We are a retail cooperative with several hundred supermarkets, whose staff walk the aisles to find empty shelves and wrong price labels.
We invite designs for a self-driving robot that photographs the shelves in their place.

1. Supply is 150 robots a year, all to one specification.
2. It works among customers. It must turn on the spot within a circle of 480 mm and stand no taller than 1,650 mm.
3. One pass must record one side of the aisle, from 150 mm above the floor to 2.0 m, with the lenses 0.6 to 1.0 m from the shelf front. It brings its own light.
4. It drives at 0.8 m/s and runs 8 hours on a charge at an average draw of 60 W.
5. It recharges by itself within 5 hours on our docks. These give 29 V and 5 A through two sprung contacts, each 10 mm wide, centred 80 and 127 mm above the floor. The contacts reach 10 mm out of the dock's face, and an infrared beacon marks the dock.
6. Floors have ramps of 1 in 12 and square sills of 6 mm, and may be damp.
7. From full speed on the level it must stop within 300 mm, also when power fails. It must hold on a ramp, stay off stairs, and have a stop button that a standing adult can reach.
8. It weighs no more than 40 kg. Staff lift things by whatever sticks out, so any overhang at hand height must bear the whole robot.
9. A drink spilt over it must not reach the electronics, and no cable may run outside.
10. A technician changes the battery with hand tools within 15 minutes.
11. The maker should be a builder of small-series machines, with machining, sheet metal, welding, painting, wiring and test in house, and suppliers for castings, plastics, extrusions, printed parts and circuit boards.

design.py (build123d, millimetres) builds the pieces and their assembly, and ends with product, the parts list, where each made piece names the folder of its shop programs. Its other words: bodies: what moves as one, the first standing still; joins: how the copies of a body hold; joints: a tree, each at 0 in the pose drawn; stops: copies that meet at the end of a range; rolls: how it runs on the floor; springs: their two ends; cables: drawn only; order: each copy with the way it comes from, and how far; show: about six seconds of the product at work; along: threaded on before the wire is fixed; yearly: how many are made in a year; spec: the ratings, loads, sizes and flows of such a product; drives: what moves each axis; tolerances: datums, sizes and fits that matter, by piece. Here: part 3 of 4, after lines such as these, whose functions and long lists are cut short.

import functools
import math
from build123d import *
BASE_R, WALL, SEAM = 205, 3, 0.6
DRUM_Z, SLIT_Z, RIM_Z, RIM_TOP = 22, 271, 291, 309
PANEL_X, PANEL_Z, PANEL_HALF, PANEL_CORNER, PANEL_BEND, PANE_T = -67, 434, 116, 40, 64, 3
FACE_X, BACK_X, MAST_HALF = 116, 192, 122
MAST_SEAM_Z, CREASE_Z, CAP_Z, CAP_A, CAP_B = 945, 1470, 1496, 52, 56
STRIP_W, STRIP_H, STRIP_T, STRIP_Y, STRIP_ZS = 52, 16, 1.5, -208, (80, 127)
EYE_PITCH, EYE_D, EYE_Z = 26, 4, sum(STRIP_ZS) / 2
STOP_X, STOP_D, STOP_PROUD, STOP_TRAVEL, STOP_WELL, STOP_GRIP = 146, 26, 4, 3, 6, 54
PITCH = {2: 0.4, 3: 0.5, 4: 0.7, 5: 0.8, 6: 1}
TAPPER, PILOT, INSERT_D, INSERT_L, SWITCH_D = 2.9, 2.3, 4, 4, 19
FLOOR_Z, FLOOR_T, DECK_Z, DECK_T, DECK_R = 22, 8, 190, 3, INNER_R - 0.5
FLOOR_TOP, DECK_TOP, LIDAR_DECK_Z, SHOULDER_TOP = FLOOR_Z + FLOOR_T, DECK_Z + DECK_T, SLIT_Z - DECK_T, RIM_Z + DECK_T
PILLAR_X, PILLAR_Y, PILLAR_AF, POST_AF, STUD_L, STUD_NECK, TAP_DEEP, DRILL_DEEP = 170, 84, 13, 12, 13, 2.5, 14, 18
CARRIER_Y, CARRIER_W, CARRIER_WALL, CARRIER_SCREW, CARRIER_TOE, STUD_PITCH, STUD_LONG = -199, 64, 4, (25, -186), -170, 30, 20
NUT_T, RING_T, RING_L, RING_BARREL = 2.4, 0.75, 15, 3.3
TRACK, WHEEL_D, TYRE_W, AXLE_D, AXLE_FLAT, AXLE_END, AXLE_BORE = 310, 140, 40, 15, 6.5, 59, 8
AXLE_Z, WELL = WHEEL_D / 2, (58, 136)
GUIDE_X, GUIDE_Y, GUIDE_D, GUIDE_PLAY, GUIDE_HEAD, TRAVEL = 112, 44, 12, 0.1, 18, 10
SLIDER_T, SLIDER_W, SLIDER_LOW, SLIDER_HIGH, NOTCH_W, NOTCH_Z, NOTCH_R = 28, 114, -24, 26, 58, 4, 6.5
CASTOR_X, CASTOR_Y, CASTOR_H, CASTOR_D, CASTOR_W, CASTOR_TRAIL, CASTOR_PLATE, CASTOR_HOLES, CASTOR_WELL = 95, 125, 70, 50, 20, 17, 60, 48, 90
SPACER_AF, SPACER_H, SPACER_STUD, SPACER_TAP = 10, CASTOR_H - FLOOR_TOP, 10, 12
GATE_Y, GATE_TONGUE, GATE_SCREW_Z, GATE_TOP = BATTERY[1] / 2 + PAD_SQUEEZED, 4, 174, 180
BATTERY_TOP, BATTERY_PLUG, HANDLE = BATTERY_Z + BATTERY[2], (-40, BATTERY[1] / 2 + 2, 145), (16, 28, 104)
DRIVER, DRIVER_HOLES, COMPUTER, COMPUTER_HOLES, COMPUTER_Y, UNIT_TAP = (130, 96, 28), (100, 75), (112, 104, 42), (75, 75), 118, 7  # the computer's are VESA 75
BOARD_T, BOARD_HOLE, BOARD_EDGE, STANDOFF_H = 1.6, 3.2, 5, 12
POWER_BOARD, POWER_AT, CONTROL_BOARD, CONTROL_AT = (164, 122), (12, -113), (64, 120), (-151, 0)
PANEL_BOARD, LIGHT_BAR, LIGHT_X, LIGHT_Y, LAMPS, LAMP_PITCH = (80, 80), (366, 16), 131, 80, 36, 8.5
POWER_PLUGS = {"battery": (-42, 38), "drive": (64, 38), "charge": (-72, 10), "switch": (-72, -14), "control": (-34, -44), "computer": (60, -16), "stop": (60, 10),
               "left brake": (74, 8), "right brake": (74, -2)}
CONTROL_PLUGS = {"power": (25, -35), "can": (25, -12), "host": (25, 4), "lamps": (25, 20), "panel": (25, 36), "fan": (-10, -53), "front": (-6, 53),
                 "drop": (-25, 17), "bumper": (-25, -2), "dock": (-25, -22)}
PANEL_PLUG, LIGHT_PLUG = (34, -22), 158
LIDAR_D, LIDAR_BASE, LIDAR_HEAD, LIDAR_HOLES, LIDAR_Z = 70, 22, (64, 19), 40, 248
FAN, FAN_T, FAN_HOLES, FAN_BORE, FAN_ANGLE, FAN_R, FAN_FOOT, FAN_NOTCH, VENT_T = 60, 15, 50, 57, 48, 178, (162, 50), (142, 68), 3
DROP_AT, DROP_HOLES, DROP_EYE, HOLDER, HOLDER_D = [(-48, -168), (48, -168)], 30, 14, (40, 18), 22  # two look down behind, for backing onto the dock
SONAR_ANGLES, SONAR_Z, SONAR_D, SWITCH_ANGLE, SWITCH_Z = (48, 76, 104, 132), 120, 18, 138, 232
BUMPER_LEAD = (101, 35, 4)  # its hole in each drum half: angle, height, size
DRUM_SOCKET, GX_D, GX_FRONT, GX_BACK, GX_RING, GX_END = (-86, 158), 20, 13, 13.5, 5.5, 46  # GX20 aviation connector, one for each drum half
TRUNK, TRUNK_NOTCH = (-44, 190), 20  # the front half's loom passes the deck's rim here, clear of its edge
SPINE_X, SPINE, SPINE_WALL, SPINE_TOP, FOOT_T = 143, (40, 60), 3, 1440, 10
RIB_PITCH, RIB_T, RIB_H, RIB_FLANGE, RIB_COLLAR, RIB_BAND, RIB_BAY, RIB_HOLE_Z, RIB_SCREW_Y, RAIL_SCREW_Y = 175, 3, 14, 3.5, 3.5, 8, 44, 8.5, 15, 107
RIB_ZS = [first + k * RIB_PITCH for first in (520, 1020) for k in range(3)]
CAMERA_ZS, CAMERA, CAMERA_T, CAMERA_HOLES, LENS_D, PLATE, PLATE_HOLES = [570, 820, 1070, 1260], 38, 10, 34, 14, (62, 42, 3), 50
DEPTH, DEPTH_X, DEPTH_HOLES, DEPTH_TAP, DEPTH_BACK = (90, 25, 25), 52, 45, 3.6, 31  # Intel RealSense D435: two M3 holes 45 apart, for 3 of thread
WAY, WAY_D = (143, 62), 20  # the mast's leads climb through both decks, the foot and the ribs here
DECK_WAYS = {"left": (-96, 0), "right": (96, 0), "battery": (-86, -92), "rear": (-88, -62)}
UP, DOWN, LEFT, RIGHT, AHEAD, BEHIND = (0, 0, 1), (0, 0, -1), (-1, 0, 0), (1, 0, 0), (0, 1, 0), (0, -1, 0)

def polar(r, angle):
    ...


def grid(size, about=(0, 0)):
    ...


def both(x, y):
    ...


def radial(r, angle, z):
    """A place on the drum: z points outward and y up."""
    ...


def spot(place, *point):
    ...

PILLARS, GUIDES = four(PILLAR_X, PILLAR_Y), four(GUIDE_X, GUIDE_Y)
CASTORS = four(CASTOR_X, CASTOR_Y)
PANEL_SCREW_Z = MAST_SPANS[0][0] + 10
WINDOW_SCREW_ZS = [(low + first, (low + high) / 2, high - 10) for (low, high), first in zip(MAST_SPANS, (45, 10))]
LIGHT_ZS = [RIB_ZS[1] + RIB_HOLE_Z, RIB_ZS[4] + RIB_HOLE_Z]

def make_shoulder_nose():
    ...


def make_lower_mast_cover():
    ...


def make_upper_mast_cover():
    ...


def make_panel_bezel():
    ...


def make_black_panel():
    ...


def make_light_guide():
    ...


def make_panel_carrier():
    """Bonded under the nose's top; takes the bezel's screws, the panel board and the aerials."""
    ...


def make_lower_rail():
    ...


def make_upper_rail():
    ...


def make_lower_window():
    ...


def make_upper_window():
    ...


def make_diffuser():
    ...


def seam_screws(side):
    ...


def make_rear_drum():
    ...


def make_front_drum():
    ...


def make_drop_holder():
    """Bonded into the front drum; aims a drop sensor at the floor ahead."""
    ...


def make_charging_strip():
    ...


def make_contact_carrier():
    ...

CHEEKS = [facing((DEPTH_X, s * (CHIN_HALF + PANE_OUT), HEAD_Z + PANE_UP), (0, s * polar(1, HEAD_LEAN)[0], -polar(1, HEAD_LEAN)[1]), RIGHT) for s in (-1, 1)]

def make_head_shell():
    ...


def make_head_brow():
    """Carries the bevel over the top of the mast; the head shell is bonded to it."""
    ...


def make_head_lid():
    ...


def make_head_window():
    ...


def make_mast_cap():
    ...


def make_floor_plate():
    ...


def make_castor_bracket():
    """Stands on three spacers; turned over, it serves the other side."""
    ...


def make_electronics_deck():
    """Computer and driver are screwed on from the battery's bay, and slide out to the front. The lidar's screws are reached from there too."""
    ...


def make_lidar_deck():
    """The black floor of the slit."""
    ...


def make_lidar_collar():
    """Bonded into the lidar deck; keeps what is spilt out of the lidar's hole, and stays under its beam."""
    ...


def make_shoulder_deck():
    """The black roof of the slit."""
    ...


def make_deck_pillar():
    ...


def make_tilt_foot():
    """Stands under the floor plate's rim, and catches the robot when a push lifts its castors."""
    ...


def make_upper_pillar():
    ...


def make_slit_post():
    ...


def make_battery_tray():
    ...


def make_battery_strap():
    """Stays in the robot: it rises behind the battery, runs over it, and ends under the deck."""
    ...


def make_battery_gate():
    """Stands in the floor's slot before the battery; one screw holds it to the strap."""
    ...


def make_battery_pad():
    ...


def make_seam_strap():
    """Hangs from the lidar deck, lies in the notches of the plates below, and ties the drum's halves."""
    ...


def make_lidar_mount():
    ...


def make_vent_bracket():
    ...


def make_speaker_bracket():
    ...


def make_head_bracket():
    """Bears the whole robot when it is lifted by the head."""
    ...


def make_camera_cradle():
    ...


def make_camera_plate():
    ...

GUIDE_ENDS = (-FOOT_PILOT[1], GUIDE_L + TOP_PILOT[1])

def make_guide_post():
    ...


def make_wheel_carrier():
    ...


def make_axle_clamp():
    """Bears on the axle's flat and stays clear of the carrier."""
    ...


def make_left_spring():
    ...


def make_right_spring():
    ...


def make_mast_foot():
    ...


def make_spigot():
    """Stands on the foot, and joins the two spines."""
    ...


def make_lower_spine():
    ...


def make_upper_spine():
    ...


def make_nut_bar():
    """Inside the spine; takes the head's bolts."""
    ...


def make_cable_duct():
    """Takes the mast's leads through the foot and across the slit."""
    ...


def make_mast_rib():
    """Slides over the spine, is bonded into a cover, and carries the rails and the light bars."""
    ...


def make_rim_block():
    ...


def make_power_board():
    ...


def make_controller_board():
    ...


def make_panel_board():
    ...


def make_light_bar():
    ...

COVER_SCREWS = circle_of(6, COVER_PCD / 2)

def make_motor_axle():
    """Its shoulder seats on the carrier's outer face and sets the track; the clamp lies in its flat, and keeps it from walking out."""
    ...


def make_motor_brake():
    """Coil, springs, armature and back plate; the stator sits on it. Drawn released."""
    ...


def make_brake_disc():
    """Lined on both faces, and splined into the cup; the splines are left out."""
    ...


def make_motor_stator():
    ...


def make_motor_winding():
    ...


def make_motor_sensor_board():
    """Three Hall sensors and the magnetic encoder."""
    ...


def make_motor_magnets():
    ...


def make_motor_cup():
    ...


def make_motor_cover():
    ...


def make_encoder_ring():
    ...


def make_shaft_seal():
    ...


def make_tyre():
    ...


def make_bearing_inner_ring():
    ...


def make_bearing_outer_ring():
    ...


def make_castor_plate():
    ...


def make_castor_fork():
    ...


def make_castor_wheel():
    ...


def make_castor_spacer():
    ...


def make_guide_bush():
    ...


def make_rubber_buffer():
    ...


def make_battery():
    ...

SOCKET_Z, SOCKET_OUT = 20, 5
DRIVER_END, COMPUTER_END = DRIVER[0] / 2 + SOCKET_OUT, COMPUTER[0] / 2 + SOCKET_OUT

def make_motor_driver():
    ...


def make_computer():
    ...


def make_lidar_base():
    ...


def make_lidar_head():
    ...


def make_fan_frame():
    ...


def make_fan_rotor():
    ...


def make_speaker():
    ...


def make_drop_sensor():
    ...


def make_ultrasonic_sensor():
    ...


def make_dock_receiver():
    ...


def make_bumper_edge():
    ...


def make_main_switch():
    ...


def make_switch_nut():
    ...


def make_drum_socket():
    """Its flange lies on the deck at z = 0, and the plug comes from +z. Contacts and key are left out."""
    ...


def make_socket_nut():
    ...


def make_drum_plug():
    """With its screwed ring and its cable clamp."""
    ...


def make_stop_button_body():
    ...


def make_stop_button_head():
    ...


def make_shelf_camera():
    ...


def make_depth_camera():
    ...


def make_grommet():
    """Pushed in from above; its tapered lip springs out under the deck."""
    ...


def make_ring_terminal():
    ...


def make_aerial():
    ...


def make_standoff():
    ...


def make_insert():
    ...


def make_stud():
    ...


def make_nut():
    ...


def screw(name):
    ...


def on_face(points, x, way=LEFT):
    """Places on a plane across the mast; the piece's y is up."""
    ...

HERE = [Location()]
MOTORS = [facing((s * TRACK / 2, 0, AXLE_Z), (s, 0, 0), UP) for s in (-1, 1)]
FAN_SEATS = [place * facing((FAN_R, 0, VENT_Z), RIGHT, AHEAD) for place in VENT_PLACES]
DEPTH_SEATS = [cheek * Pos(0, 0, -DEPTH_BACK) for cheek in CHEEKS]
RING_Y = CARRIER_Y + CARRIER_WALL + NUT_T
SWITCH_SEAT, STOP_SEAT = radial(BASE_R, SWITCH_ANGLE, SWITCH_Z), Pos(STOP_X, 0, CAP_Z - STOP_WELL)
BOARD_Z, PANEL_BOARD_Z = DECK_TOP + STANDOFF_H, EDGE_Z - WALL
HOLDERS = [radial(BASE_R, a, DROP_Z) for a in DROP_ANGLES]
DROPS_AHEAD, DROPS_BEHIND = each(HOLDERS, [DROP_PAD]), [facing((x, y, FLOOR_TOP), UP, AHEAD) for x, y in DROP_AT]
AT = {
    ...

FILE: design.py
    "Light guide": [Pos(0, 0, PANEL_Z - PANE_T)],
    "Lower window": on_face([(0, 0)], FACE_X + PANE_T),
    "Upper window": on_face([(0, 0)], FACE_X + PANE_T),
    "Panel screw": on_face([(s * RAIL_SCREW_Y, PANEL_SCREW_Z) for s in (-1, 1)], FACE_X),
    "Window screw": on_face([(s * RAIL_SCREW_Y, z) for zs in WINDOW_SCREW_ZS for z in zs for s in (-1, 1)], FACE_X),
    "Diffuser": on_face([(s * LIGHT_Y, z) for z in LIGHT_ZS for s in (-1, 1)], FACE_X + PANE_T),
    "Ultrasonic sensor": [radial(BASE_R, a, SONAR_Z) for a in SONAR_ANGLES],
    "Main switch": [SWITCH_SEAT],
    "Bumper edge": [Rot(0, 0, 180), Location()],
    "Drum screw": seam_screws(-1) + seam_screws(1),
}
HUB_FIXED = ["Motor axle", "Motor brake", "Motor stator", "Motor winding", "Motor sensor board"]
HUB_TURNING = ["Motor cup", "Brake disc", "Motor magnets", "Motor cover", "Encoder ring", "Shaft seal", "Tyre"]
AT.update({name: MOTORS for name in HUB_FIXED + HUB_TURNING})

SCREWS = {
    "ISO4762 M6x25": ["Clamp screw"],
    "ISO7380 M6x8": ["Castor screw"],
    "ISO7380 M6x16": ["Bracket screw"],
    "ISO7380 M6x12": ["Tilt foot screw"],
    "ISO7380 M6x20": ["Foot screw"],
    "ISO7380 M6x25": ["Floor screw"],
    "ISO10642 M6x20": ["Spigot foot screw"],
    "ISO7380 M5x8": ["Gate screw"],
    "ISO7380 M5x16": ["Spine screw", "Head bolt"],
    "ISO7380 M4x8": ["Unit screw"],
    "ISO7380 M4x16": ["Strap screw"],
    "ISO7380 M3x5": ["Mount screw", "Speaker screw", "Depth camera screw", "Strap top screw"],
    "ISO7380 M3x6": ["Drop sensor screw", "Board screw", "Lidar screw", "Seam strap screw", "Hanger screw", "Camera plate screw"],
    "ISO7380 M3x10": ["Motor cover screw"],
    "ISO7380 M3x18": ["Head screw"],
    "FLANGED M6x12": ["Deck screw"],
    "FLANGED M5x12": ["Post screw"],
    "FLANGED M3x8": ["Carrier screw", "Block screw", "Rib screw", "Rail screw", "Panel screw", "Window screw"],
    "FLANGED M3x18": ["Fan screw"],
    "ISO10642 M3x8": ["Rim screw", "Drum screw", "Nut bar screw"],
    "ISO7045 M2x12": ["Camera screw"],
    "TAPPING 2.9x9.5": ["Panel board screw", "Light bar screw", "Cap screw", "Holder screw"],
    "TAPPING 2.9x13": ["Bezel screw"],
}
SCREW_OF = {name: size for size, names in SCREWS.items() for name in names}

# Screws in metal get thread lock, as do the studs of pillars, posts and standoffs. Near ABS and acrylic, which it would crack, they have a nylon patch.
# The studs of pillars and posts are tightened to 5 N m, and each hexagon is held while the next piece is screwed into it.
# The clamp screws are tightened in turn to 4 N m and no more: the clamp bridges a gap, and bears on a hollow axle.
LOCKS = {name: "thread lock" for name, size in SCREW_OF.items() if not size.startswith("TAPPING")}
LOCKS.update({name: "locking patch" for name in (*SCREWS["FLANGED M3x8"], "Fan screw", "Head screw", "Rim screw", "Drum screw", "Lidar screw", "Drop sensor screw", "Gate screw")})


if __name__ == "__main__":
    castor_bracket = make_castor_bracket()
    seam_strap = make_seam_strap()
    wheel_carrier = make_wheel_carrier()
    axle_clamp = make_axle_clamp()
    guide_post = make_guide_post()
    left_spring = make_left_spring()
    right_spring = make_right_spring()
    deck_pillar = make_deck_pillar()
    tilt_foot = make_tilt_foot()
    upper_pillar = make_upper_pillar()
    slit_post = make_slit_post()
    rim_block = make_rim_block()
    drop_holder = make_drop_holder()
    charging_strip = make_charging_strip()
    lower_rail = make_lower_rail()
    upper_rail = make_upper_rail()
    diffuser = make_diffuser()
    spigot = make_spigot()
    mast_rib = make_mast_rib()
    camera_plate = make_camera_plate()
    cable_duct = make_cable_duct()
    head_window = make_head_window()
    light_bar = make_light_bar()
    motor_axle = make_motor_axle()
    motor_brake = make_motor_brake()
    brake_disc = make_brake_disc()
    motor_stator = make_motor_stator()
    motor_winding = make_motor_winding()
    motor_sensor_board = make_motor_sensor_board()
    motor_cup = make_motor_cup()
    motor_magnets = make_motor_magnets()
    motor_cover = make_motor_cover()
    encoder_ring = make_encoder_ring()
    shaft_seal = make_shaft_seal()
    tyre = make_tyre()
    bearing_inner_ring = make_bearing_inner_ring()
    bearing_outer_ring = make_bearing_outer_ring()
    castor_plate = make_castor_plate()
    castor_fork = make_castor_fork()
    castor_wheel = make_castor_wheel()
    castor_spacer = make_castor_spacer()
    guide_bush = make_guide_bush()
    rubber_buffer = make_rubber_buffer()
    drop_sensor = make_drop_sensor()
    ultrasonic_sensor = make_ultrasonic_sensor()
    dock_receiver = make_dock_receiver()
    bumper_edge = make_bumper_edge()
    switch_nut = make_switch_nut()
    drum_socket = make_drum_socket()
    socket_nut = make_socket_nut()
    drum_plug = make_drum_plug()
    shelf_camera = make_shelf_camera()
    depth_camera = make_depth_camera()
    grommet = make_grommet()
    ring_terminal = make_ring_terminal()
    aerial = make_aerial()
    standoff = make_standoff()
    insert = make_insert()
    nut = make_nut()
    stud = make_stud()
    assembly = Compound(children=[
        AT["Floor plate"][0] * make_floor_plate(),  # Floor plate-1
        *[place * castor_bracket for place in AT["Castor bracket"]],  # Castor bracket
        Location() * make_battery_tray(),  # Battery tray-1
        Location() * make_battery_strap(),  # Battery strap-1
        AT["Battery gate"][0] * make_battery_gate(),  # Battery gate-1
        AT["Battery pad"][0] * make_battery_pad(),  # Battery pad-1
        *[place * seam_strap for place in AT["Seam strap"]],  # Seam strap
        *[place * wheel_carrier for place in AT["Wheel carrier"]],  # Wheel carrier
        *[place * axle_clamp for place in AT["Axle clamp"]],  # Axle clamp
        *[place * guide_post for place in AT["Guide post"]],  # Guide post
        *[place * left_spring for place in AT["Left spring"]],  # Left spring
        *[place * right_spring for place in AT["Right spring"]],  # Right spring
        *[place * deck_pillar for place in AT["Deck pillar"]],  # Deck pillar
        *[place * tilt_foot for place in AT["Tilt foot"]],  # Tilt foot
        *[place * upper_pillar for place in AT["Upper pillar"]],  # Upper pillar
        *[place * slit_post for place in AT["Slit post"]],  # Slit post
        AT["Electronics deck"][0] * make_electronics_deck(),  # Electronics deck-1
        AT["Lidar deck"][0] * make_lidar_deck(),  # Lidar deck-1
        AT["Lidar collar"][0] * make_lidar_collar(),  # Lidar collar-1
        AT["Shoulder deck"][0] * make_shoulder_deck(),  # Shoulder deck-1
        Location() * make_lidar_mount(),  # Lidar mount-1
        AT["Vent bracket"][0] * make_vent_bracket(),  # Vent bracket-1
        AT["Speaker bracket"][0] * make_speaker_bracket(),  # Speaker bracket-1
        *[place * rim_block for place in AT["Rim block"]],  # Rim block
        Location() * make_contact_carrier(),  # Contact carrier-1
        *[place * charging_strip for place in AT["Charging strip"]],  # Charging strip
        Location() * make_rear_drum(),  # Rear drum-1
        Location() * make_front_drum(),  # Front drum-1
        *[place * drop_holder for place in AT["Drop holder"]],  # Drop holder
        Location() * make_shoulder_nose(),  # Shoulder nose-1
        Location() * make_lower_mast_cover(),  # Lower mast cover-1
        Location() * make_upper_mast_cover(),  # Upper mast cover-1
        Location() * make_panel_bezel(),  # Panel bezel-1
        *[place * lower_rail for place in AT["Lower rail"]],  # Lower rail
        *[place * upper_rail for place in AT["Upper rail"]],  # Upper rail
        AT["Panel carrier"][0] * make_panel_carrier(),  # Panel carrier-1
        Location() * make_black_panel(),  # Black panel-1
        AT["Light guide"][0] * make_light_guide(),  # Light guide-1
        *[place * diffuser for place in AT["Diffuser"]],  # Diffuser
        AT["Lower window"][0] * make_lower_window(),  # Lower window-1
        AT["Upper window"][0] * make_upper_window(),  # Upper window-1
        AT["Mast foot"][0] * make_mast_foot(),  # Mast foot-1
        *[place * spigot for place in AT["Spigot"]],  # Spigot
        Location() * make_lower_spine(),  # Lower spine-1
        Location() * make_upper_spine(),  # Upper spine-1
        *[place * mast_rib for place in AT["Mast rib"]],  # Mast rib
        *[place * camera_plate for place in AT["Camera plate"]],  # Camera plate
        AT["Nut bar"][0] * make_nut_bar(),  # Nut bar-1
        *[place * cable_duct for place in AT["Cable duct"]],  # Cable duct
        Location() * make_head_bracket(),  # Head bracket-1
        Location() * make_camera_cradle(),  # Camera cradle-1
        Location() * make_head_shell(),  # Head shell-1
        Location() * make_head_brow(),  # Head brow-1
        Location() * make_head_lid(),  # Head lid-1
        *[place * head_window for place in AT["Head window"]],  # Head window
        Location() * make_mast_cap(),  # Mast cap-1
        AT["Power board"][0] * make_power_board(),  # Power board-1
        AT["Controller board"][0] * make_controller_board(),  # Controller board-1
        AT["Panel board"][0] * make_panel_board(),  # Panel board-1
        *[place * light_bar for place in AT["Light bar"]],  # Light bar
        *[place * motor_axle for place in AT["Motor axle"]],  # Motor axle
        *[place * motor_brake for place in AT["Motor brake"]],  # Motor brake
        *[place * brake_disc for place in AT["Brake disc"]],  # Brake disc
        *[place * motor_stator for place in AT["Motor stator"]],  # Motor stator
        *[place * motor_winding for place in AT["Motor winding"]],  # Motor winding
        *[place * motor_sensor_board for place in AT["Motor sensor board"]],  # Motor sensor board
        *[place * motor_cup for place in AT["Motor cup"]],  # Motor cup
        *[place * motor_magnets for place in AT["Motor magnets"]],  # Motor magnets
        *[place * motor_cover for place in AT["Motor cover"]],  # Motor cover
        *[place * encoder_ring for place in AT["Encoder ring"]],  # Encoder ring
        *[place * shaft_seal for place in AT["Shaft seal"]],  # Shaft seal
        *[place * tyre for place in AT["Tyre"]],  # Tyre
        *[place * bearing_inner_ring for place in AT["Bearing inner ring"]],  # Bearing inner ring
        *[place * bearing_outer_ring for place in AT["Bearing outer ring"]],  # Bearing outer ring
        *[place * castor_plate for place in AT["Castor plate"]],  # Castor plate
        *[place * castor_fork for place in AT["Castor fork"]],  # Castor fork
        *[place * castor_wheel for place in AT["Castor wheel"]],  # Castor wheel
        *[place * castor_spacer for place in AT["Castor spacer"]],  # Castor spacer
        *[place * guide_bush for place in AT["Guide bush"]],  # Guide bush
        *[place * rubber_buffer for place in AT["Lower buffer"]],  # Lower buffer
        *[place * rubber_buffer for place in AT["Upper buffer"]],  # Upper buffer
        AT["Battery"][0] * make_battery(),  # Battery-1
        AT["Motor driver"][0] * make_motor_driver(),  # Motor driver-1
        AT["Computer"][0] * make_computer(),  # Computer-1
        AT["Lidar base"][0] * make_lidar_base(),  # Lidar base-1
        AT["Lidar head"][0] * make_lidar_head(),  # Lidar head-1
        AT["Fan frame"][0] * make_fan_frame(),  # Fan frame-1
        AT["Fan rotor"][0] * make_fan_rotor(),  # Fan rotor-1
        AT["Speaker"][0] * make_speaker(),  # Speaker-1
        *[place * drop_sensor for place in AT["Drop sensor"]],  # Drop sensor
        *[place * ultrasonic_sensor for place in AT["Ultrasonic sensor"]],  # Ultrasonic sensor
        *[place * dock_receiver for place in AT["Dock receiver"]],  # Dock receiver
        *[place * bumper_edge for place in AT["Bumper edge"]],  # Bumper edge
        AT["Main switch"][0] * make_main_switch(),  # Main switch-1
        *[place * switch_nut for place in AT["Switch nut"]],  # Switch nut
        *[place * drum_socket for place in AT["Drum socket"]],  # Drum socket
        *[place * socket_nut for place in AT["Socket nut"]],  # Socket nut
        *[place * drum_plug for place in AT["Drum plug"]],  # Drum plug
        AT["Stop button body"][0] * make_stop_button_body(),  # Stop button body-1
        AT["Stop button head"][0] * make_stop_button_head(),  # Stop button head-1
        *[place * shelf_camera for place in AT["Shelf camera"]],  # Shelf camera
        *[place * depth_camera for place in AT["Depth camera"]],  # Depth camera
        *[place * grommet for place in AT["Grommet"]],  # Grommet
        *[place * ring_terminal for place in AT["Ring terminal"]],  # Ring terminal
        *[place * aerial for place in AT["Aerial"]],  # Aerial
        *[place * standoff for place in AT["Standoff"]],  # Standoff
        *[place * insert for place in AT["Rim insert"]],  # Rim insert
        *[place * insert for place in AT["Lid insert"]],  # Lid insert
        *[place * nut for place in AT["Contact nut"]],  # Contact nut
        *[place * stud for place in AT["Contact stud"]],  # Contact stud
        *[place * screw(SCREW_OF["Clamp screw"]) for place in AT["Clamp screw"]],  # Clamp screw, thread lock
        *[place * screw(SCREW_OF["Castor screw"]) for place in AT["Castor screw"]],  # Castor screw, thread lock
        *[place * screw(SCREW_OF["Deck screw"]) for place in AT["Deck screw"]],  # Deck screw, thread lock
        *[place * screw(SCREW_OF["Floor screw"]) for place in AT["Floor screw"]],  # Floor screw, thread lock
        *[place * screw(SCREW_OF["Tilt foot screw"]) for place in AT["Tilt foot screw"]],  # Tilt foot screw, thread lock
        *[place * screw(SCREW_OF["Post screw"]) for place in AT["Post screw"]],  # Post screw, thread lock
        *[place * screw(SCREW_OF["Foot screw"]) for place in AT["Foot screw"]],  # Foot screw, thread lock
        *[place * screw(SCREW_OF["Spigot foot screw"]) for place in AT["Spigot foot screw"]],  # Spigot foot screw, thread lock
        *[place * screw(SCREW_OF["Strap screw"]) for place in AT["Strap screw"]],  # Strap screw, thread lock
        *[place * screw(SCREW_OF["Strap top screw"]) for place in AT["Strap top screw"]],  # Strap top screw, thread lock
        *[place * screw(SCREW_OF["Gate screw"]) for place in AT["Gate screw"]],  # Gate screw, locking patch
        *[place * screw(SCREW_OF["Spine screw"]) for place in AT["Spine screw"]],  # Spine screw, thread lock
        *[place * screw(SCREW_OF["Head bolt"]) for place in AT["Head bolt"]],  # Head bolt, thread lock
        *[place * screw(SCREW_OF["Bracket screw"]) for place in AT["Bracket screw"]],  # Bracket screw, thread lock
        *[place * screw(SCREW_OF["Mount screw"]) for place in AT["Mount screw"]],  # Mount screw, thread lock
        *[place * screw(SCREW_OF["Speaker screw"]) for place in AT["Speaker screw"]],  # Speaker screw, thread lock
        *[place * screw(SCREW_OF["Depth camera screw"]) for place in AT["Depth camera screw"]],  # Depth camera screw, thread lock
        *[place * screw(SCREW_OF["Drop sensor screw"]) for place in AT["Drop sensor screw"]],  # Drop sensor screw, locking patch
        *[place * screw(SCREW_OF["Board screw"]) for place in AT["Board screw"]],  # Board screw, thread lock

        *[place * screw(SCREW_OF["Lidar screw"]) for place in AT["Lidar screw"]],  # Lidar screw, locking patch
        *[place * screw(SCREW_OF["Unit screw"]) for place in AT["Unit screw"]],  # Unit screw, thread lock
        *[place * screw(SCREW_OF["Seam strap screw"]) for place in AT["Seam strap screw"]],  # Seam strap screw, thread lock
        *[place * screw(SCREW_OF["Hanger screw"]) for place in AT["Hanger screw"]],  # Hanger screw, thread lock
        *[place * screw(SCREW_OF["Camera plate screw"]) for place in AT["Camera plate screw"]],  # Camera plate screw, thread lock
        *[place * screw(SCREW_OF["Motor cover screw"]) for place in AT["Motor cover screw"]],  # Motor cover screw, thread lock
        *[place * screw(SCREW_OF["Head screw"]) for place in AT["Head screw"]],  # Head screw, locking patch
        *[place * screw(SCREW_OF["Carrier screw"]) for place in AT["Carrier screw"]],  # Carrier screw, locking patch
        *[place * screw(SCREW_OF["Block screw"]) for place in AT["Block screw"]],  # Block screw, locking patch
        *[place * screw(SCREW_OF["Rib screw"]) for place in AT["Rib screw"]],  # Rib screw, locking patch
        *[place * screw(SCREW_OF["Rail screw"]) for place in AT["Rail screw"]],  # Rail screw, locking patch
        *[place * screw(SCREW_OF["Panel screw"]) for place in AT["Panel screw"]],  # Panel screw, locking patch
        *[place * screw(SCREW_OF["Window screw"]) for place in AT["Window screw"]],  # Window screw, locking patch
        *[place * screw(SCREW_OF["Fan screw"]) for place in AT["Fan screw"]],  # Fan screw, locking patch
        *[place * screw(SCREW_OF["Rim screw"]) for place in AT["Rim screw"]],  # Rim screw, locking patch
        *[place * screw(SCREW_OF["Drum screw"]) for place in AT["Drum screw"]],  # Drum screw, locking patch
        *[place * screw(SCREW_OF["Nut bar screw"]) for place in AT["Nut bar screw"]],  # Nut bar screw, thread lock
        *[place * screw(SCREW_OF["Camera screw"]) for place in AT["Camera screw"]],  # Camera screw, thread lock
        *[place * screw(SCREW_OF["Panel board screw"]) for place in AT["Panel board screw"]],  # Panel board screw
        *[place * screw(SCREW_OF["Light bar screw"]) for place in AT["Light bar screw"]],  # Light bar screw
        *[place * screw(SCREW_OF["Cap screw"]) for place in AT["Cap screw"]],  # Cap screw
        *[place * screw(SCREW_OF["Holder screw"]) for place in AT["Holder screw"]],  # Holder screw
        *[place * screw(SCREW_OF["Bezel screw"]) for place in AT["Bezel screw"]],  # Bezel screw
    ])


# ======== The product

def title(name):
    return f"{name}, {LOCKS[name]}" if name in LOCKS else name


def named(name, *numbers):
    return [f"{title(name)}-{n}" for n in numbers or range(1, len(AT.get(name, HERE)) + 1)]


def put(name, way=None, numbers=(), travel=40):
    """Steps that bring copies in; without a way, each comes along its own axis."""
    steps = {}
    for copy in named(name, *numbers):
        place = AT.get(name, HERE)[int(copy.rpartition("-")[2]) - 1]
        steps.setdefault(way or tuple(round(v, 4) for v in place.z_axis.direction), []).append(copy)
    return [{"put": copies, "from": list(w), "travel": travel} for w, copies in steps.items()]


def first(*copies):
    return [{"put": list(copies)}]


def unit(copies, way, travel):
    return [{"put": copies, "from": list(way), "travel": travel}]


def group(name, steps, way, travel):
    return [{"group": name, "steps": steps}, *unit(["@" + name], way, travel)]


def block(k, count):
    return range(k * count + 1, (k + 1) * count + 1)


def axis_of(place, sign=1):
    return [round(sign * v, 4) for v in place.z_axis.direction]


def made(material, finish, **more):
    return {"material": material, "finish": finish, **more}


def bought(name, material, finish, grams, **more):
    return {"bought": name, "material": material, "finish": finish, "grams": grams, **more}


def thread(d, start, end, male=False, pitch=None):
    return {"male": male, "d": d, "pitch": pitch or PITCH[d], "from": list(start), "to": list(end)}


def tapped(points, d, z0, z1):
    return [thread(d, (x, y, z0), (x, y, z1)) for x, y in points]


def screw_entry(size):
    if not size.startswith("FLANGED"):
        return {"bought": size}
    d, length = (int(v) for v in size.rpartition("M")[2].split("x"))
    grams = round(0.0093 * d ** 3 + 0.005 * d ** 2 * length, 1)
    return bought(f"flanged button head socket screw M{d} x {length}", "steel", "blackened steel", grams, threads=[thread(d, (0, 0, 0), (0, 0, -length), True)])


def post_threads(length, stud, deep=TAP_DEEP):
    return [thread(6, (0, 0, length), (0, 0, length - deep)), thread(6, (0, 0, -STUD_NECK), (0, 0, -STUD_L), True) if stud else thread(6, (0, 0, 0), (0, 0, deep))]


SILVER, BLACK_COAT = "#b8b6b6 paint", "black paint"
STEEL, BAR, SHEET, ALLOY, EXTRUDED = "mild steel S235", "free-cutting steel 11SMnPb30", "aluminium 5052-H32", "aluminium 6061-T6", "aluminium 6063-T6"
MADE = {
    "Floor plate": made(STEEL, BLACK_COAT), "Castor bracket": made(STEEL, "zinc steel"), "Battery tray": made(STEEL, "zinc steel"),
    "Battery strap": made(STEEL, "zinc steel"), "Battery pad": made("foam", "dark grey foam"), "Seam strap": made(STEEL, "zinc steel"),
    "Wheel carrier": made(ALLOY, "aluminium"), "Axle clamp": made(ALLOY, "aluminium"), "Tilt foot": made(ALLOY, "aluminium"),
    "Guide post": made("stainless steel 303", "stainless steel",
                       threads=[thread(d, (0, 0, end), (0, 0, end + way * TAP_DEEP)) for d, end, way in zip((5, 6), GUIDE_ENDS, (1, -1))]),
    "Left spring": made("spring steel", "spring steel"), "Right spring": made("spring steel", "blackened steel"),  # the black ones are the stiffer
    "Deck pillar": made(ALLOY, "aluminium", threads=post_threads(DECK_Z - FLOOR_TOP, False)),
    "Upper pillar": made(BAR, "blackened steel", threads=post_threads(LIDAR_DECK_Z - DECK_TOP, True)),
    "Slit post": made(BAR, "blackened steel", threads=post_threads(RIM_Z - SLIT_Z, True, TAP_DEEP - 3)),
    "Electronics deck": made(SHEET, "aluminium"), "Lidar deck": made(SHEET, BLACK_COAT), "Shoulder deck": made(SHEET, BLACK_COAT),
    "Lidar mount": made(SHEET, "aluminium"), "Vent bracket": made(SHEET, "aluminium"), "Speaker bracket": made(SHEET, "aluminium"),
    "Rim block": made("PA12", "black plastic"),
    "Contact carrier": made("PA12", "black plastic"), "Charging strip": made("brass C260", "nickel"),
    "Rear drum": made("ABS", SILVER), "Front drum": made("ABS", SILVER), "Shoulder nose": made("ABS", SILVER),
    "Lower mast cover": made("ABS", SILVER), "Upper mast cover": made("ABS", SILVER), "Panel bezel": made("ABS", "#d2d2d4 paint"),
    "Lower rail": made(EXTRUDED, "aluminium"), "Upper rail": made(EXTRUDED, "aluminium"), "Panel carrier": made("PA12", "black plastic"),
    "Black panel": made("acrylic", "#1c1a1a plastic"), "Light guide": made("resin", "white plastic"), "Diffuser": made("acrylic", "white plastic"),
    "Lower window": made("acrylic", "#1c1a1a plastic"), "Upper window": made("acrylic", "#1c1a1a plastic"),
    "Mast foot": made(ALLOY, "aluminium"), "Spigot": made(ALLOY, "aluminium"), "Lower spine": made(EXTRUDED, "aluminium"), "Upper spine": made(EXTRUDED, "aluminium"),
    "Mast rib": made("ABS", "dark grey plastic"), "Camera plate": made(SHEET, "aluminium"), "Nut bar": made(STEEL, "zinc steel"), "Cable duct": made("PA12", "black plastic"),
    "Head bracket": made("high-strength steel S500MC", "zinc steel"), "Camera cradle": made(SHEET, "aluminium"), "Head shell": made("PA12", SILVER), "Head brow": made("PA12", SILVER),
    "Head lid": made("PA12", SILVER), "Head window": made("acrylic", "#1c1a1a plastic"), "Mast cap": made("PA12", SILVER),
    "Power board": made("FR4", "green"), "Controller board": made("FR4", "green"), "Panel board": made("FR4", "green"), "Light bar": made("FR4", "white"),
    "Battery gate": made(STEEL, "zinc steel"), "Drop holder": made("PA12", "black plastic"), "Lidar collar": made("PA12", "black plastic"),
}
HUB = "hub motor 5.5 inch, 24 V 150 W brushless direct drive, 3 N m rated, 8 N m peak, with Hall sensors, 4096 count encoder and spring-applied brake 1.5 N m 5 W"
CASTOR = "short-trail swivel castor, top plate 60 x 60, 50 x 20 polyurethane, 17 trail, 40 kg"
LIDAR = "2D lidar scanner, 360 degrees, 12 m, 10 Hz, 5 V 2 W, with motor and encoder"
FAN_NAME = "axial fan 60 x 60 x 15, 5 V 1 W"
STOP = "emergency stop button 19 mm, low 26 mm head, twist release, 2 NC, 24 V 2 A"
SOCKET = "GX20 aviation panel socket, keyed, 12 female contacts, 5 A"
BOUGHT = {
    "Motor axle": bought(HUB, "steel C45", "steel", 160), "Motor stator": bought(HUB, "electrical steel", "dark grey paint", 280),
    "Motor brake": bought(HUB, "mild steel S235", "zinc steel", 430), "Brake disc": bought(HUB, "steel with friction linings", "dark grey plastic", 25),
    "Motor winding": bought(HUB, "copper", "copper", 290), "Motor sensor board": bought(HUB, "FR4", "green", 15),
    "Motor cup": bought(HUB, "aluminium", "aluminium", 480, threads=tapped(COVER_SCREWS, 3, -TYRE_W / 2, 8 - TYRE_W / 2)),
    "Motor magnets": bought(HUB, "neodymium magnets on a steel ring", "nickel", 220), "Motor cover": bought(HUB, "aluminium", "aluminium", 150),
    "Encoder ring": bought(HUB, "bonded ferrite magnet", "black plastic", 5), "Shaft seal": bought(HUB, "rubber NBR", "black rubber", 3),
    "Tyre": bought(HUB, "polyurethane", "black rubber", 250),
    "Bearing inner ring": bought(HUB, "bearing steel", "steel", 14), "Bearing outer ring": bought(HUB, "bearing steel", "steel", 25),
    "Castor plate": bought(CASTOR, "zinc steel", "zinc steel", 86), "Castor fork": bought(CASTOR, "zinc steel", "zinc steel", 85),
    "Castor wheel": bought(CASTOR, "polyurethane on nylon", "grey plastic", 42),
    "Castor spacer": bought("male-female hexagon standoff M6 x 40 + 10, 10 across flats, steel", "zinc steel", "zinc steel", 27,
                            threads=[thread(6, (0, 0, -1.5), (0, 0, -SPACER_STUD), True), thread(6, (0, 0, SPACER_H), (0, 0, SPACER_H - SPACER_TAP))]),
    "Guide bush": bought("wrapped flanged plain bush 12 x 14 x 9, flange 20, steel lined with PTFE", "steel", "zinc steel", 4),
    "Lower buffer": bought("rubber buffer washer 11.5 x 18 x 5", "rubber NR", "black rubber", 1),
    "Upper buffer": bought("rubber buffer washer 11.5 x 18 x 5", "rubber NR", "black rubber", 1),
    "Battery": bought("LiFePO4 battery pack 25.6 V 20 Ah with protection board, thermistor, 30 A fuse, handle and XT60 socket", "ABS", "#2a5caa plastic", 4500),
    "Motor driver": bought("dual hub motor servo driver 24 V, 2 x 15 A, CAN", "aluminium", "black paint", 430, threads=tapped(grid(DRIVER_HOLES), 4, 0, UNIT_TAP)),
    "Computer": bought("fanless vision computer with Wi-Fi, 12 V 25 W", "aluminium", "dark grey paint", 650, threads=tapped(grid(COMPUTER_HOLES), 4, 0, UNIT_TAP)),
    "Lidar base": bought(LIDAR, "PC", "black plastic", 120, threads=tapped(grid((LIDAR_HOLES, LIDAR_HOLES)), 3, 0, 6)),
    "Lidar head": bought(LIDAR, "PC", "black plastic", 70),
    "Fan frame": bought(FAN_NAME, "PBT-GF30", "black plastic", 24), "Fan rotor": bought(FAN_NAME, "PBT-GF30", "dark grey plastic", 17),
    "Speaker": bought("loudspeaker 52 x 52 x 32, holes 42 apart, 8 ohm 5 W", "zinc steel", "black paint", 106),
    "Drop sensor": bought("infrared time-of-flight drop sensor 5 V, range set from 20 to 600 mm, open collector, on while it sees the floor", "ABS", "black plastic", 6),
    "Ultrasonic sensor": bought("ultrasonic sensor 18 mm with a flange, 5 V, RS485", "ABS", "dark grey plastic", 10),
    "Dock receiver": bought("infrared docking receiver 38 kHz in a 6 mm sleeve, 5 V", "ABS", "black plastic", 1),
    "Bumper edge": bought("pressure-sensitive safety edge 18 x 9, self-adhesive, 8k2", "rubber EPDM", "#2b2624 rubber", 110),
    "Main switch": bought("panel push button 19 mm, latching, flush, 5 A", "stainless steel", "stainless steel", 25, threads=[thread(SWITCH_D, (0, 0, -1), (0, 0, -16), True, 1)]),
    "Switch nut": bought("panel nut M19 x 1", "brass", "nickel", 3, threads=[thread(SWITCH_D, (0, 0, 0), (0, 0, 3), False, 1)]),
    "Drum socket": bought(SOCKET, "zinc alloy, nickel plated", "nickel", 20, threads=[thread(GX_D, (0, 0, 0), (0, 0, GX_FRONT), True, 1)]),
    "Socket nut": bought("panel nut M20 x 1", "brass", "nickel", 2.4, threads=[thread(GX_D, (0, 0, 0), (0, 0, 2), False, 1)]),
    "Drum plug": bought("GX20 aviation cable plug, keyed, 12 pins, 5 A", "zinc alloy, nickel plated", "nickel", 42, threads=[thread(GX_D, (0, 0, GX_RING), (0, 0, GX_FRONT), False, 1)]),
    "Stop button body": bought(STOP, "PA6", "black plastic", 14, threads=[thread(SWITCH_D, (0, 0, -1), (0, 0, -12), True, 1)]),
    "Stop button head": bought(STOP, "PA6", "red plastic", 4),
    "Shelf camera": bought("USB camera 13 MP, 38 x 38, M12 lens, 5 V 1 W", "aluminium", "black paint", 35),
    "Depth camera": bought("stereo depth camera 90 x 25 x 25, USB, 5 V 2 W", "aluminium", "aluminium", 72, threads=tapped([(s * DEPTH_HOLES / 2, 0) for s in (-1, 1)], 3, 0, DEPTH_TAP)),
    "Grommet": bought("push-in rubber grommet for a 20 mm hole in a 3 mm panel, 15 bore", "rubber EPDM", "black rubber", 1.8),
    "Ring terminal": bought("insulated ring terminal for an M3 stud and 1.5 mm2", "copper, tinned", "tin", 0.5),
    "Aerial": bought("self-adhesive Wi-Fi antenna 46 x 12", "FR4", "black plastic", 2),
    "Standoff": bought("brass board spacer M3 x 12 with stud", "brass", "brass", 2.6,
                       threads=[thread(3, (0, 0, -0.75), (0, 0, -6), True), thread(3, (0, 0, STANDOFF_H), (0, 0, STANDOFF_H - 6))]),
    "Rim insert": {"bought": "INSERT M3x4"}, "Lid insert": {"bought": "INSERT M3x4"}, "Contact nut": {"bought": "ISO4032 M3"},
    "Contact stud": bought("brass stud M3 x 20 for capacitor welding", "brass", "brass", 1.1, threads=[thread(3, (0, 0, 1.5), (0, 0, STUD_LONG), True)]),
    **{title(name): screw_entry(size) for name, size in SCREW_OF.items()},
}

SIDES = ("left", "right")
CORNERS = ("rear left", "front left", "rear right", "front right")
bodies, joints, stops, springs, drives = {"chassis": ["Floor plate-1"]}, [], [], [], []
order = first("Floor plate-1")

for k, corner in enumerate(CORNERS):
    x, y = CASTORS[k]
    bodies[f"{corner} fork"], bodies[f"{corner} castor wheel"] = named("Castor fork", k + 1), named("Castor wheel", k + 1)
    joints += [{"name": f"{corner} swivel", "type": "hinge", "on": "chassis", "moves": f"{corner} fork", "at": [x, y, CASTOR_H], "axis": list(UP)},
               {"name": f"{corner} castor", "type": "hinge", "on": f"{corner} fork", "moves": f"{corner} castor wheel", "at": [x, y - CASTOR_TRAIL, CASTOR_D / 2], "axis": list(LEFT)}]
    order += put("Castor spacer", UP, block(k, 3))
    order += group(f"{corner} castor", first(f"Castor bracket-{k + 1}") + unit([f"Castor {part}-{k + 1}" for part in ("plate", "fork", "wheel")], DOWN, 40)
                   + put("Castor screw", None, block(k, 4), 70), UP, 80) + put("Bracket screw", None, block(k, 3))

for k, side in enumerate(SIDES):
    s, pair, own = 2 * k - 1, block(k, 2), [k + 1]
    fixed = [f"{name}-{k + 1}" for name in HUB_FIXED] + named("Bearing inner ring", *pair)
    turning = [f"{name}-{k + 1}" for name in HUB_TURNING] + named("Bearing outer ring", *pair)
    bodies[f"{side} carrier"] = [f"Wheel carrier-{k + 1}", f"Axle clamp-{k + 1}", *named("Clamp screw", *pair), *named("Guide bush", *block(k, 4)), *fixed]
    bodies[f"{side} wheel"] = turning + named("Motor cover screw", *block(k, 6))
    joints += [{"name": f"{side} suspension", "type": "slide", "on": "chassis", "moves": f"{side} carrier", "at": [s * GUIDE_X, 0, AXLE_Z], "axis": list(UP),
                "range": [-TRAVEL, TRAVEL]},  # the wheel drops only into a hollow, or when the robot is lifted
               {"name": f"{side} wheel", "type": "hinge", "on": f"{side} carrier", "moves": f"{side} wheel", "at": [s * TRACK / 2, 0, AXLE_Z], "axis": list(LEFT)}]
    stops += [{"joint": f"{side} suspension", "at": TRAVEL, "between": [f"Guide bush-{4 * k + 1}", f"Upper buffer-{2 * k + 1}"]},
              {"joint": f"{side} suspension", "at": -TRAVEL, "between": [f"Guide bush-{4 * k + 3}", f"Lower buffer-{2 * k + 1}"]}]
    springs += [{"copy": f"{side.title()} spring-{n + 1}", "from": [f"{side} carrier", [x, y, AXLE_Z + SLIDER_HIGH]], "to": ["chassis", [x, y, DECK_Z]]}
                for n, (x, y) in enumerate(GUIDES[2 * k:2 * k + 2])]
    drives.append({"joint": f"{side} wheel", "by": [f"Motor stator-{k + 1}", f"Motor magnets-{k + 1}"], "rated": 3, "peak": 8, "speed": 660, "brake": True})
    motor = group(f"{side} hub motor", first(*fixed, *turning) + put("Motor cover screw", None, block(k, 6), 50), UP, 100)  # comes closed, with these screws in
    posts = group(f"{side} rear post", first(f"Guide post-{pair[0]}") + put("Upper buffer", DOWN, pair[:1], 90), UP, 80) \
        + group(f"{side} front post", first(f"Guide post-{pair[1]}") + put("Upper buffer", DOWN, pair[1:], 90), UP, 80)
    order += group(f"{side} drive", first(f"Wheel carrier-{k + 1}") + put("Guide bush", None, block(k, 4), 15) + motor + put("Axle clamp", UP, own, 80)
                   + put("Clamp screw", None, pair, 90) + posts + put("Lower buffer", DOWN, pair, 15), UP, 200)
    order += put("Post screw", None, pair) + put(f"{side.title()} spring", UP, travel=110)

order += put("Deck pillar", UP) + put("Tilt foot") + put("Floor screw") + put("Tilt foot screw") + put("Drop sensor", UP, (4, 5), 60) + put("Drop sensor screw", travel=60)
contacts = first("Contact carrier-1")
for k in range(2):
    contacts += group(f"contact {k + 1}", first(f"Charging strip-{k + 1}") + put("Contact stud", AHEAD, block(k, 2), 10), BEHIND, 25)
order += group("contacts", contacts + put("Contact nut", None, block(0, 4)) + put("Ring terminal") + put("Contact nut", None, block(1, 4))
               + put("Dock receiver", AHEAD), UP, 170) + put("Carrier screw", travel=130)
order += put("Battery tray", UP, travel=60)
order += group("electronics", first("Electronics deck-1") + put("Grommet", travel=10) + put("Drum socket", UP) + put("Socket nut")
               + put("Motor driver", UP) + put("Computer", UP) + put("Unit screw") + put("Standoff", travel=60) + put("Power board", UP) + put("Controller board", UP)
               + put("Board screw") + put("Battery strap", DOWN) + put("Strap top screw"), UP, 200) + put("Strap screw")
order += put("Upper pillar", travel=60) + put("Deck screw", None, (1, 2), 90)
order += group("lidar deck", first("Lidar deck-1") + put("Lidar collar")
               + group("lidar", first("Lidar mount-1") + unit(["Lidar base-1", "Lidar head-1"], UP, 40) + put("Lidar screw"), DOWN, 40) + put("Mount screw")
               + put("Vent bracket", DOWN) + put("Speaker bracket", DOWN) + put("Hanger screw", travel=110)
               + unit(["Fan frame-1", "Fan rotor-1"], axis_of(FAN_SEATS[0]), 40) + put("Fan screw") + put("Speaker", travel=70) + put("Speaker screw")
               + put("Seam strap", DOWN) + put("Seam strap screw", travel=260), UP, 260)
order += put("Slit post") + put("Shoulder deck", UP)
for k in range(3):
    order += group(f"rim block {k + 1}", first(f"Rim block-{k + 1}") + put("Rim insert", None, [k + 1], 10), UP, 20)
order += put("Block screw") + put("Deck screw", None, (3, 4))
order += group("mast foot", first("Mast foot-1") + put("Spigot", UP, [1]) + put("Spigot foot screw")
               + put("Lower spine", UP, travel=110) + put("Spine screw", None, block(0, 4), 60), UP, 40)
order += put("Foot screw") + put("Cable duct", travel=70)
order += group("nose", first("Shoulder nose-1") + put("Panel carrier", DOWN, travel=140) + put("Panel board", UP)
               + put("Panel board screw") + put("Aerial", UP), UP, 680) + put("Rim screw")
for k, level in enumerate(("Lower", "Upper")):
    if k:
        order += group("upper spine", first("Upper spine-1") + put("Nut bar", UP, travel=60) + put("Nut bar screw")
                       + put("Spigot", DOWN, [2], 60) + put("Spine screw", None, (7, 8)), UP, 60) + put("Spine screw", None, (5, 6), 60)
    ribs = block(k, 3)
    order += group(f"{level.lower()} sleeve", first(f"{level} rail-1") + put("Mast rib", RIGHT, ribs) + put(f"{level} rail", LEFT, [2]) + put("Rail screw", None, block(k, 6), 80)
                   + put("Light bar", None, block(k, 2)) + put("Light bar screw", None, block(k, 6)) + put(f"{level} mast cover", RIGHT, travel=170), UP, 680)
    order += put("Rib screw", None, block(k, 6), 60)
for k in range(4):
    order += group(f"camera {k + 1}", first(f"Camera plate-{k + 1}") + put("Shelf camera", None, [k + 1]) + put("Camera screw", None, block(k, 2)), LEFT, 60)
order += put("Camera plate screw", travel=60) + put("Panel bezel", LEFT, travel=340) + put("Bezel screw")
order += group("head", first("Head shell-1") + put("Head brow", RIGHT, travel=15)
               + group("depth cameras", first("Camera cradle-1") + put("Depth camera") + put("Depth camera screw", travel=20) + put("Head bracket", DOWN), RIGHT, 140)
               + group("lid", first("Head lid-1") + put("Lid insert", travel=10), UP, 60) + put("Head screw", travel=60)
               + put("Head window", tuple(axis_of(CHEEKS[0])), [1]) + put("Head window", tuple(axis_of(CHEEKS[1])), [2])
               + group("cap", first("Mast cap-1") + unit(["Stop button body-1", "Stop button head-1"], UP, 40) + put("Switch nut", None, [1]), UP, 50) + put("Cap screw", travel=50), UP, 100)
order += put("Head bolt", travel=60)
order += [{"group": "panel", "steps": first("Black panel-1") + put("Light guide", DOWN, travel=10)}, {"put": ["@panel"], "path": [[0, 0, 10], [-340, 0, 0]]}]
order += put("Panel screw", travel=60)
for k, level in enumerate(("Lower", "Upper")):
    order += group(f"{level.lower()} window", first(f"{level} window-1") + put("Diffuser", None, block(k, 2), 10), LEFT, 340)
order += put("Window screw", travel=60)
# The battery goes in last, straight from the front. To change it, the front drum and the gate come off
order += put("Battery", AHEAD, travel=340)
order += [{"group": "gate", "steps": first("Battery gate-1") + put("Battery pad")}, {"put": ["@gate"], "path": [[0, 0, GATE_TONGUE + 0.5], [0, 130, 0]]}] + put("Gate screw", travel=120)
order += put("Drum plug", travel=20)  # each drum half stands by on its service loop
order += group("rear drum", first("Rear drum-1") + put("Bumper edge", BEHIND, [1]), BEHIND, 230)
drops = [step for k, place in enumerate(HOLDERS) for step in
         group(f"drop sensor {k + 1}", first(f"Drop holder-{k + 1}") + put("Drop sensor", None, [k + 1]) + put("Holder screw", None, block(k, 2)), axis_of(place, -1), 40)]
order += group("front drum", first("Front drum-1") + put("Bumper edge", AHEAD, [2]) + drops + put("Ultrasonic sensor") + put("Main switch") + put("Switch nut", None, [2]), AHEAD, 230)
order += put("Drum screw")

bodies.update({"lidar head": ["Lidar head-1"], "fan rotor": ["Fan rotor-1"], "stop button": ["Stop button head-1"]})
joints += [{"name": "lidar", "type": "hinge", "on": "chassis", "moves": "lidar head", "at": [0, 0, SLIT_Z], "axis": list(UP)},
           {"name": "fan", "type": "hinge", "on": "chassis", "moves": "fan rotor", "at": list(spot(FAN_SEATS[0], 0, 0, 0)), "axis": axis_of(FAN_SEATS[0])},
           {"name": "stop button", "type": "slide", "on": "chassis", "moves": "stop button", "at": [STOP_X, 0, CAP_Z], "axis": list(DOWN), "range": [0, STOP_TRAVEL],
            "holds_by": ["Stop button head-1", "Stop button body-1"]}]
drives.append({"joint": "lidar", "by": ["Lidar base-1", "Lidar head-1"], "rated": 0.005, "peak": 0.015, "speed": 3600, "brake": False})

joins = [
    *[[f"Guide bush-{n}", f"Wheel carrier-{k + 1}", "press"] for k in range(2) for n in block(k, 4)],
    *[[f"{level} buffer-{n}", f"Guide post-{n}", "press"] for level in ("Lower", "Upper") for n in block(0, 4)],  # stretched over the posts
    *[[f"Contact stud-{n}", f"Charging strip-{k + 1}", "weld"] for k in range(2) for n in block(k, 2)],
    *[[f"Rim insert-{n}", f"Rim block-{n}", "press"] for n in block(0, 3)],  # the knurled inserts are melted in
    *[[copy, "Head lid-1", "press"] for copy in named("Lid insert")],  # melted in as well
    *[[copy, "Front drum-1", "glue"] for copy in [*named("Ultrasonic sensor"), *named("Drop holder")]],
    *[[copy, "Electronics deck-1", "snap"] for copy in named("Grommet")],
    *[[copy, "Mast foot-1", "glue"] for copy in named("Cable duct")],
    *[[copy, "Lidar deck-1", "glue"] for copy in [*named("Cable duct"), "Lidar collar-1"]],  # with silicone, which seals the floor of the slit
    *[[copy, "Contact carrier-1", "glue"] for copy in named("Dock receiver")],
    *[[copy, "Panel carrier-1", "glue"] for copy in [*named("Aerial"), "Shoulder nose-1"]],  # the aerials stick by their own tape
    ["Light guide-1", "Black panel-1", "glue"],
    *[[copy, "Head shell-1", "glue"] for copy in [*named("Head window"), "Head brow-1"]],
    ["Battery pad-1", "Battery gate-1", "glue"], ["Bumper edge-1", "Rear drum-1", "glue"], ["Bumper edge-2", "Front drum-1", "glue"],  # the edges by their own tape
]
for k, level in enumerate(("Lower", "Upper")):
    joins += [[copy, f"{level} mast cover-1", "glue"] for copy in named("Mast rib", *block(k, 3))]
    joins += [[copy, f"{level} window-1", "glue"] for copy in named("Diffuser", *block(k, 2))]


def lead(d, colour, *corners, start="chassis"):
    """A cable along straight runs, with its corners rounded."""
    points = [Vector(p) for p in corners]
    runs = [b - a for a, b in zip(points, points[1:])]
    room = [run.length * (0.9 if k in (0, len(runs) - 1) else 0.48) for k, run in enumerate(runs)]
    through = [(points[0], runs[0])]
    for k, (a, b) in enumerate(zip(runs, runs[1:])):
        back = min(room[k], room[k + 1], max(4.5 * d * math.tan(math.radians(a.get_angle(b)) / 2), 2 * d))
        through += [(points[k + 1] - a.normalized() * back, a), (points[k + 1] + b.normalized() * back, b)]
    through.append((points[-1], runs[-1]))
    return {"d": d, "finish": f"{colour} rubber",
            "through": [[start if k == 0 else "chassis", [round(v, 1) for v in p], [round(v, 3) for v in way.normalized()]] for k, (p, way) in enumerate(through)]}


def plug(plugs, at, name, z, dx=0, dy=0):
    """The last two corners of a cable that comes down into an upright plug."""
    x, y = at[0] + plugs[name][0] + dx, at[1] + plugs[name][1] + dy
    return (x, y, z), (x, y, BOARD_Z + BOARD_T)


def power(name, z=244, dx=0, dy=0):
    return plug(POWER_PLUGS, POWER_AT, name, z, dx, dy)


def control(name, z=244, dx=0, dy=0):
    return plug(CONTROL_PLUGS, CONTROL_AT, name, z, dx, dy)


def socket(side, k, z=246):
    """Into socket k at one end of the computer."""
    y, high = COMPUTER_Y - 24 + 6 * k, DECK_TOP + SOCKET_Z
    return (side * (COMPUTER_END + 20), y, z), (side * (COMPUTER_END + 20), y, high), (side * COMPUTER_END, y, high)


def lane(centre, k, *zs):
    """One of eight lanes through a cable hole."""
    dx, dy = polar(5.5, 45 * k)
    return [(centre[0] + dx, centre[1] + dy, z) for z in zs]


def twin(d, half, *corners):
    """Two cores side by side, plus toward -y."""
    return [lead(d, colour, *[Vector(p) + Vector(0, dy, 0) for p in corners]) for colour, dy in (("red", -half), ("black", half))]


WAYS = dict(zip((-1, 1), both(*WAY)))
REAR, DRIVER_Z, UNDER = DECK_WAYS["rear"], DECK_TOP + SOCKET_Z, 248
RING_END = (STUD_PITCH / 2 - RING_L, RING_Y + RING_BARREL / 2)
REAR_SOCKET, FRONT_SOCKET = both(*DRUM_SOCKET)
CUPS_Z, PLUG_Z, LOOP_Z, BRANCH_Z = DECK_TOP + GX_BACK, DECK_TOP - GX_END, 96, 212


def edge_lead(side):
    """From a safety edge through its drum half, and up the wall."""
    inside = polar(BASE_R - 10, side * BUMPER_LEAD[0])
    return (*polar(BASE_R, side * BUMPER_LEAD[0]), BUMPER_LEAD[1]), (*inside, BUMPER_LEAD[1]), (*inside, LOOP_Z)


# Rails                      source                                    loads and their cables
# 25.6 V, 15 A peak          battery, 20 A fuse on the power board     battery lead, 2 x 2.5 mm2, XT60 at both ends
# 25.6 V, 12 A peak, motors  two relays in series on the power board   motor driver; from it one lead to each hub motor with phases, Halls and encoder
# 29 V, 5 A, charging        the two strips                            ring terminals, 7 A fuse and ideal diode to the battery
# 25.6 V, 2.6 A, switched    main switch, 4 A fuse                     both converters, and the stop button
# 25.6 V, 0.5 A, stop loop   first contact of the stop button          both relays' coils; both brakes, each by its own lead, held off at half voltage
# 12 V, 3.7 A                converter on the power board              computer 35 W with the cameras, lidar and speaker that it feeds; 2 A fuse to the light bars, 9 W
# 5 V, 0.8 A                 converter on the power board, 2 A fuse    controller, fan, drop, ultrasonic and docking sensors, panel board
# Stop: the button, the main switch, the watchdog or a flat battery drops both relays, and springs close both brakes. These stop the robot from 0.8 m/s
# in 240 mm, or 260 mm at about 35 kg, and hold it on a ramp of 1 in 12. The button's second contact tells the controller, which also reads the bumper edges and drop sensors.
# Start: the first relay charges the driver through 10 ohm, then the second bridges that. The controller reads the motor rail, and won't start with a welded contact.
# The driver's ramps are set to 1.5 m/s2, at which all castors stay down. Sills are crossed at 0.3 m/s, and the robot backs only onto its dock, at 0.1 m/s.
# On floor ramps, which are marked on its map, the driver keeps to 0.6 m/s2, and downhill the controller keeps the robot to 0.4 m/s.
# Each drum half has a loom of its own, with a service loop and one keyed plug under the deck. The mast's leads have a plug at both ends, and are threaded small plug first.
# The bundles are tied above each rib, along the drum and beside each grommet, which takes their weight off the plugs; ties and the small plugs are left out
cables = [
    lead(7, "black", BATTERY_PLUG, (BATTERY_PLUG[0], 134, BATTERY_PLUG[2]), *[(x, y, BATTERY_PLUG[2]) for x, y in ((-90, 134), (-90, 84), (-68, 44), (-68, -30))],
         (*DECK_WAYS["battery"], BATTERY_PLUG[2]), (*DECK_WAYS["battery"], 252), *power("battery", 252)),
    *[lead(3.5, colour, (DRIVER_END, -14 - dx, DRIVER_Z), (DRIVER_END + 20, -14 - dx, DRIVER_Z), (DRIVER_END + 20, -40, 244 - dx), *power("drive", 244 - dx, dx))
      for colour, dx in (("red", -3.6), ("black", 3.6))],
    *[lead(5, "black", (s * (TRACK / 2 - AXLE_END), 1, AXLE_Z), (s * 77, 1, AXLE_Z), (s * 79, 26, 125), (*DECK_WAYS[side], 172), (*DECK_WAYS[side], DRIVER_Z),
           (s * DRIVER_END, 0, DRIVER_Z), start=f"{side} carrier") for s, side in zip((-1, 1), SIDES)],
    *[lead(2, "blue", (s * (TRACK / 2 - AXLE_END), -2.6, AXLE_Z), (s * 77, -2.6, AXLE_Z), (s * 79, 20, 125), *lane(DECK_WAYS[side], 6, 170, 238), (s * 88, -50, 238),
           *power(f"{side} brake", 238), start=f"{side} carrier") for s, side in zip((-1, 1), SIDES)],
    *[lead(2.5, colour, (*RING_END, z), (-9, RING_END[1], z), (-9, -160, z), (-74, -104, z + 4), *lane(REAR, 6 + k, z + 10, 238), *power("charge", 238, 0, 5 * k - 2.5))
      for k, (colour, z) in enumerate(zip(("black", "red"), STRIP_ZS))],
    lead(3, "red", (FRONT_SOCKET[0] + 3, FRONT_SOCKET[1], CUPS_Z), (FRONT_SOCKET[0] + 3, FRONT_SOCKET[1], 224), (-88, 110, 260), (-98, -100, 260), *power("switch", 250)),
    lead(4, "grey", (FRONT_SOCKET[0] - 2, FRONT_SOCKET[1], CUPS_Z), (FRONT_SOCKET[0] - 2, FRONT_SOCKET[1], 226), (-100, 100, 244), *control("front")),
    lead(2, "black", (*REAR_SOCKET, CUPS_Z), (*REAR_SOCKET, 240), (-76, -110, 240), (-110, -56, 240), *control("bumper", 240)),
    lead(4, "red", *socket(1, 0, 254)[::-1], (80, -100, 254), *power("computer", 254)),
    lead(4, "grey", *power("control")[::-1], *control("power")),
    lead(3, "grey", (-DRIVER_END, -15, DRIVER_Z), (-DRIVER_END - 20, -15, DRIVER_Z), (-DRIVER_END - 28, -15, 238), *control("can", 238)),
    lead(3, "grey", *control("host", 240)[::-1], *socket(-1, 0, 240)),
    lead(3, "black", (0, LIDAR_D / 2 + 0.8, LIDAR_Z + 8), (0, 58, LIDAR_Z + 8), *socket(1, 1, 256)),
    lead(2, "black", spot(FAN_SEATS[1], 0, 19, -12), spot(FAN_SEATS[1], 0, 46, -12), spot(FAN_SEATS[1], 0, 48, -38), *socket(-1, 2, 254)),
    lead(2, "red", *[spot(FAN_SEATS[0], *p) for p in ((0, FAN / 2, 7), (0, 46, 7), (-46, 46, 7), (-46, 46, -50))], *control("fan", 252)),
    *[lead(2, "grey", (s * EYE_PITCH / 2, CARRIER_Y + CARRIER_WALL + 5, EYE_Z), (s * EYE_PITCH / 2, -165, EYE_Z), (-70, -120, 120), *lane(REAR, 3 + k, 150, 236),
           *control("dock", 236, 0, 3 * s)) for k, s in enumerate((-1, 1))],
    *[lead(2, "grey", (x, y, FLOOR_TOP + 12), (x, y, 92), (-78, -108, 108), *lane(REAR, 1 + k, 130, 234), *control("drop", 234, 0, 4 * k - 2)) for k, (x, y) in enumerate(DROP_AT)],
    lead(2, "black", *edge_lead(-1), (-100, -166, LOOP_Z), (-160, -110, LOOP_Z), (-160, -110, 122), (*REAR_SOCKET, 122), (*REAR_SOCKET, PLUG_Z)),
    lead(7, "black", (*FRONT_SOCKET, PLUG_Z), (*FRONT_SOCKET, LOOP_Z), (40, 148, LOOP_Z), (40, 148, 152), (*TRUNK, 152), (*TRUNK, BRANCH_Z)),
    lead(2, "black", *edge_lead(1), *lane(TRUNK, 0, 176, BRANCH_Z - 8), (*TRUNK, BRANCH_Z)),
    lead(3, "red", spot(SWITCH_SEAT, 0, 0, -37), spot(SWITCH_SEAT, 0, 0, -54), (-70, 156, 224), (*TRUNK, 226), (*TRUNK, BRANCH_Z)),
    *[lead(2, "grey", spot(place, 0, 0, 12), spot(place, 0, 0, 22), (TRUNK[0], TRUNK[1] - 16, 256), (*TRUNK, 236), (*TRUNK, BRANCH_Z)) for place in DROPS_AHEAD],
    *[lead(2.5, "grey", spot(a, -3, 0, -16), spot(a, -3, 0, -36), spot(b, 3, 0, -36), spot(b, 3, 0, -16)) for b, a in zip(AT["Ultrasonic sensor"], AT["Ultrasonic sensor"][1:])],
    lead(2.5, "grey", spot(AT["Ultrasonic sensor"][-1], 3, 0, -16), spot(AT["Ultrasonic sensor"][-1], 3, 0, -36), (-116, 128, 172), (-60, 138, 172),
         *lane(TRUNK, 4, 172, BRANCH_Z - 8), (*TRUNK, BRANCH_Z)),
    *[lead(3, "black", (SPINE_X - 8, CAMERA / 2, z), *lane(WAYS[1], (5, 6, 4, 7)[k], z, UNDER), (118, 100 + 4 * k, UNDER), *socket(1, 2 + k, UNDER)) for k, z in enumerate(CAMERA_ZS)],
    *[lead(3, "black", spot(seat, DEPTH[0] / 2, 0, DEPTH[2] / 2), (122, s * 50, 1462), *lane(WAYS[s], 0, 1450, UNDER), (140, 30 if s < 0 else 110, UNDER - 4), *([(100, 84, UNDER)] if s < 0 else []),
           *socket(1, 7 + min(s, 0), UNDER)) for s, seat in zip((-1, 1), DEPTH_SEATS)],
    lead(3, "yellow", spot(STOP_SEAT, 3, 0, -28), spot(STOP_SEAT, 3, 0, -42), *lane(WAYS[-1], 1, 1448, UNDER), *power("stop", UNDER)),
    *[core for s in (-1, 1) for core in twin(1.4, 1, (LIGHT_X, s * LIGHT_Y, LIGHT_ZS[0] - LIGHT_PLUG), (LIGHT_X + 14, s * LIGHT_Y, LIGHT_ZS[0] - LIGHT_PLUG),
                                             *lane(WAYS[s], 2 * s, RIB_ZS[0] + 18, 256), (80, s * 60, 256), (-80, s * 52, 256), *control("lamps", 256, 0, 2 * s))],
    *[core for s in (-1, 1) for core in twin(1.4, 1, (LIGHT_X, s * LIGHT_Y, LIGHT_ZS[0] + LIGHT_PLUG), (LIGHT_X + 14, s * LIGHT_Y, LIGHT_ZS[0] + LIGHT_PLUG),
                                             *lane(WAYS[s], 2 * s, RIB_ZS[2] - 6, RIB_ZS[3] + 18), (LIGHT_X + 14, s * LIGHT_Y, LIGHT_ZS[1] - LIGHT_PLUG),
                                             (LIGHT_X, s * LIGHT_Y, LIGHT_ZS[1] - LIGHT_PLUG))],
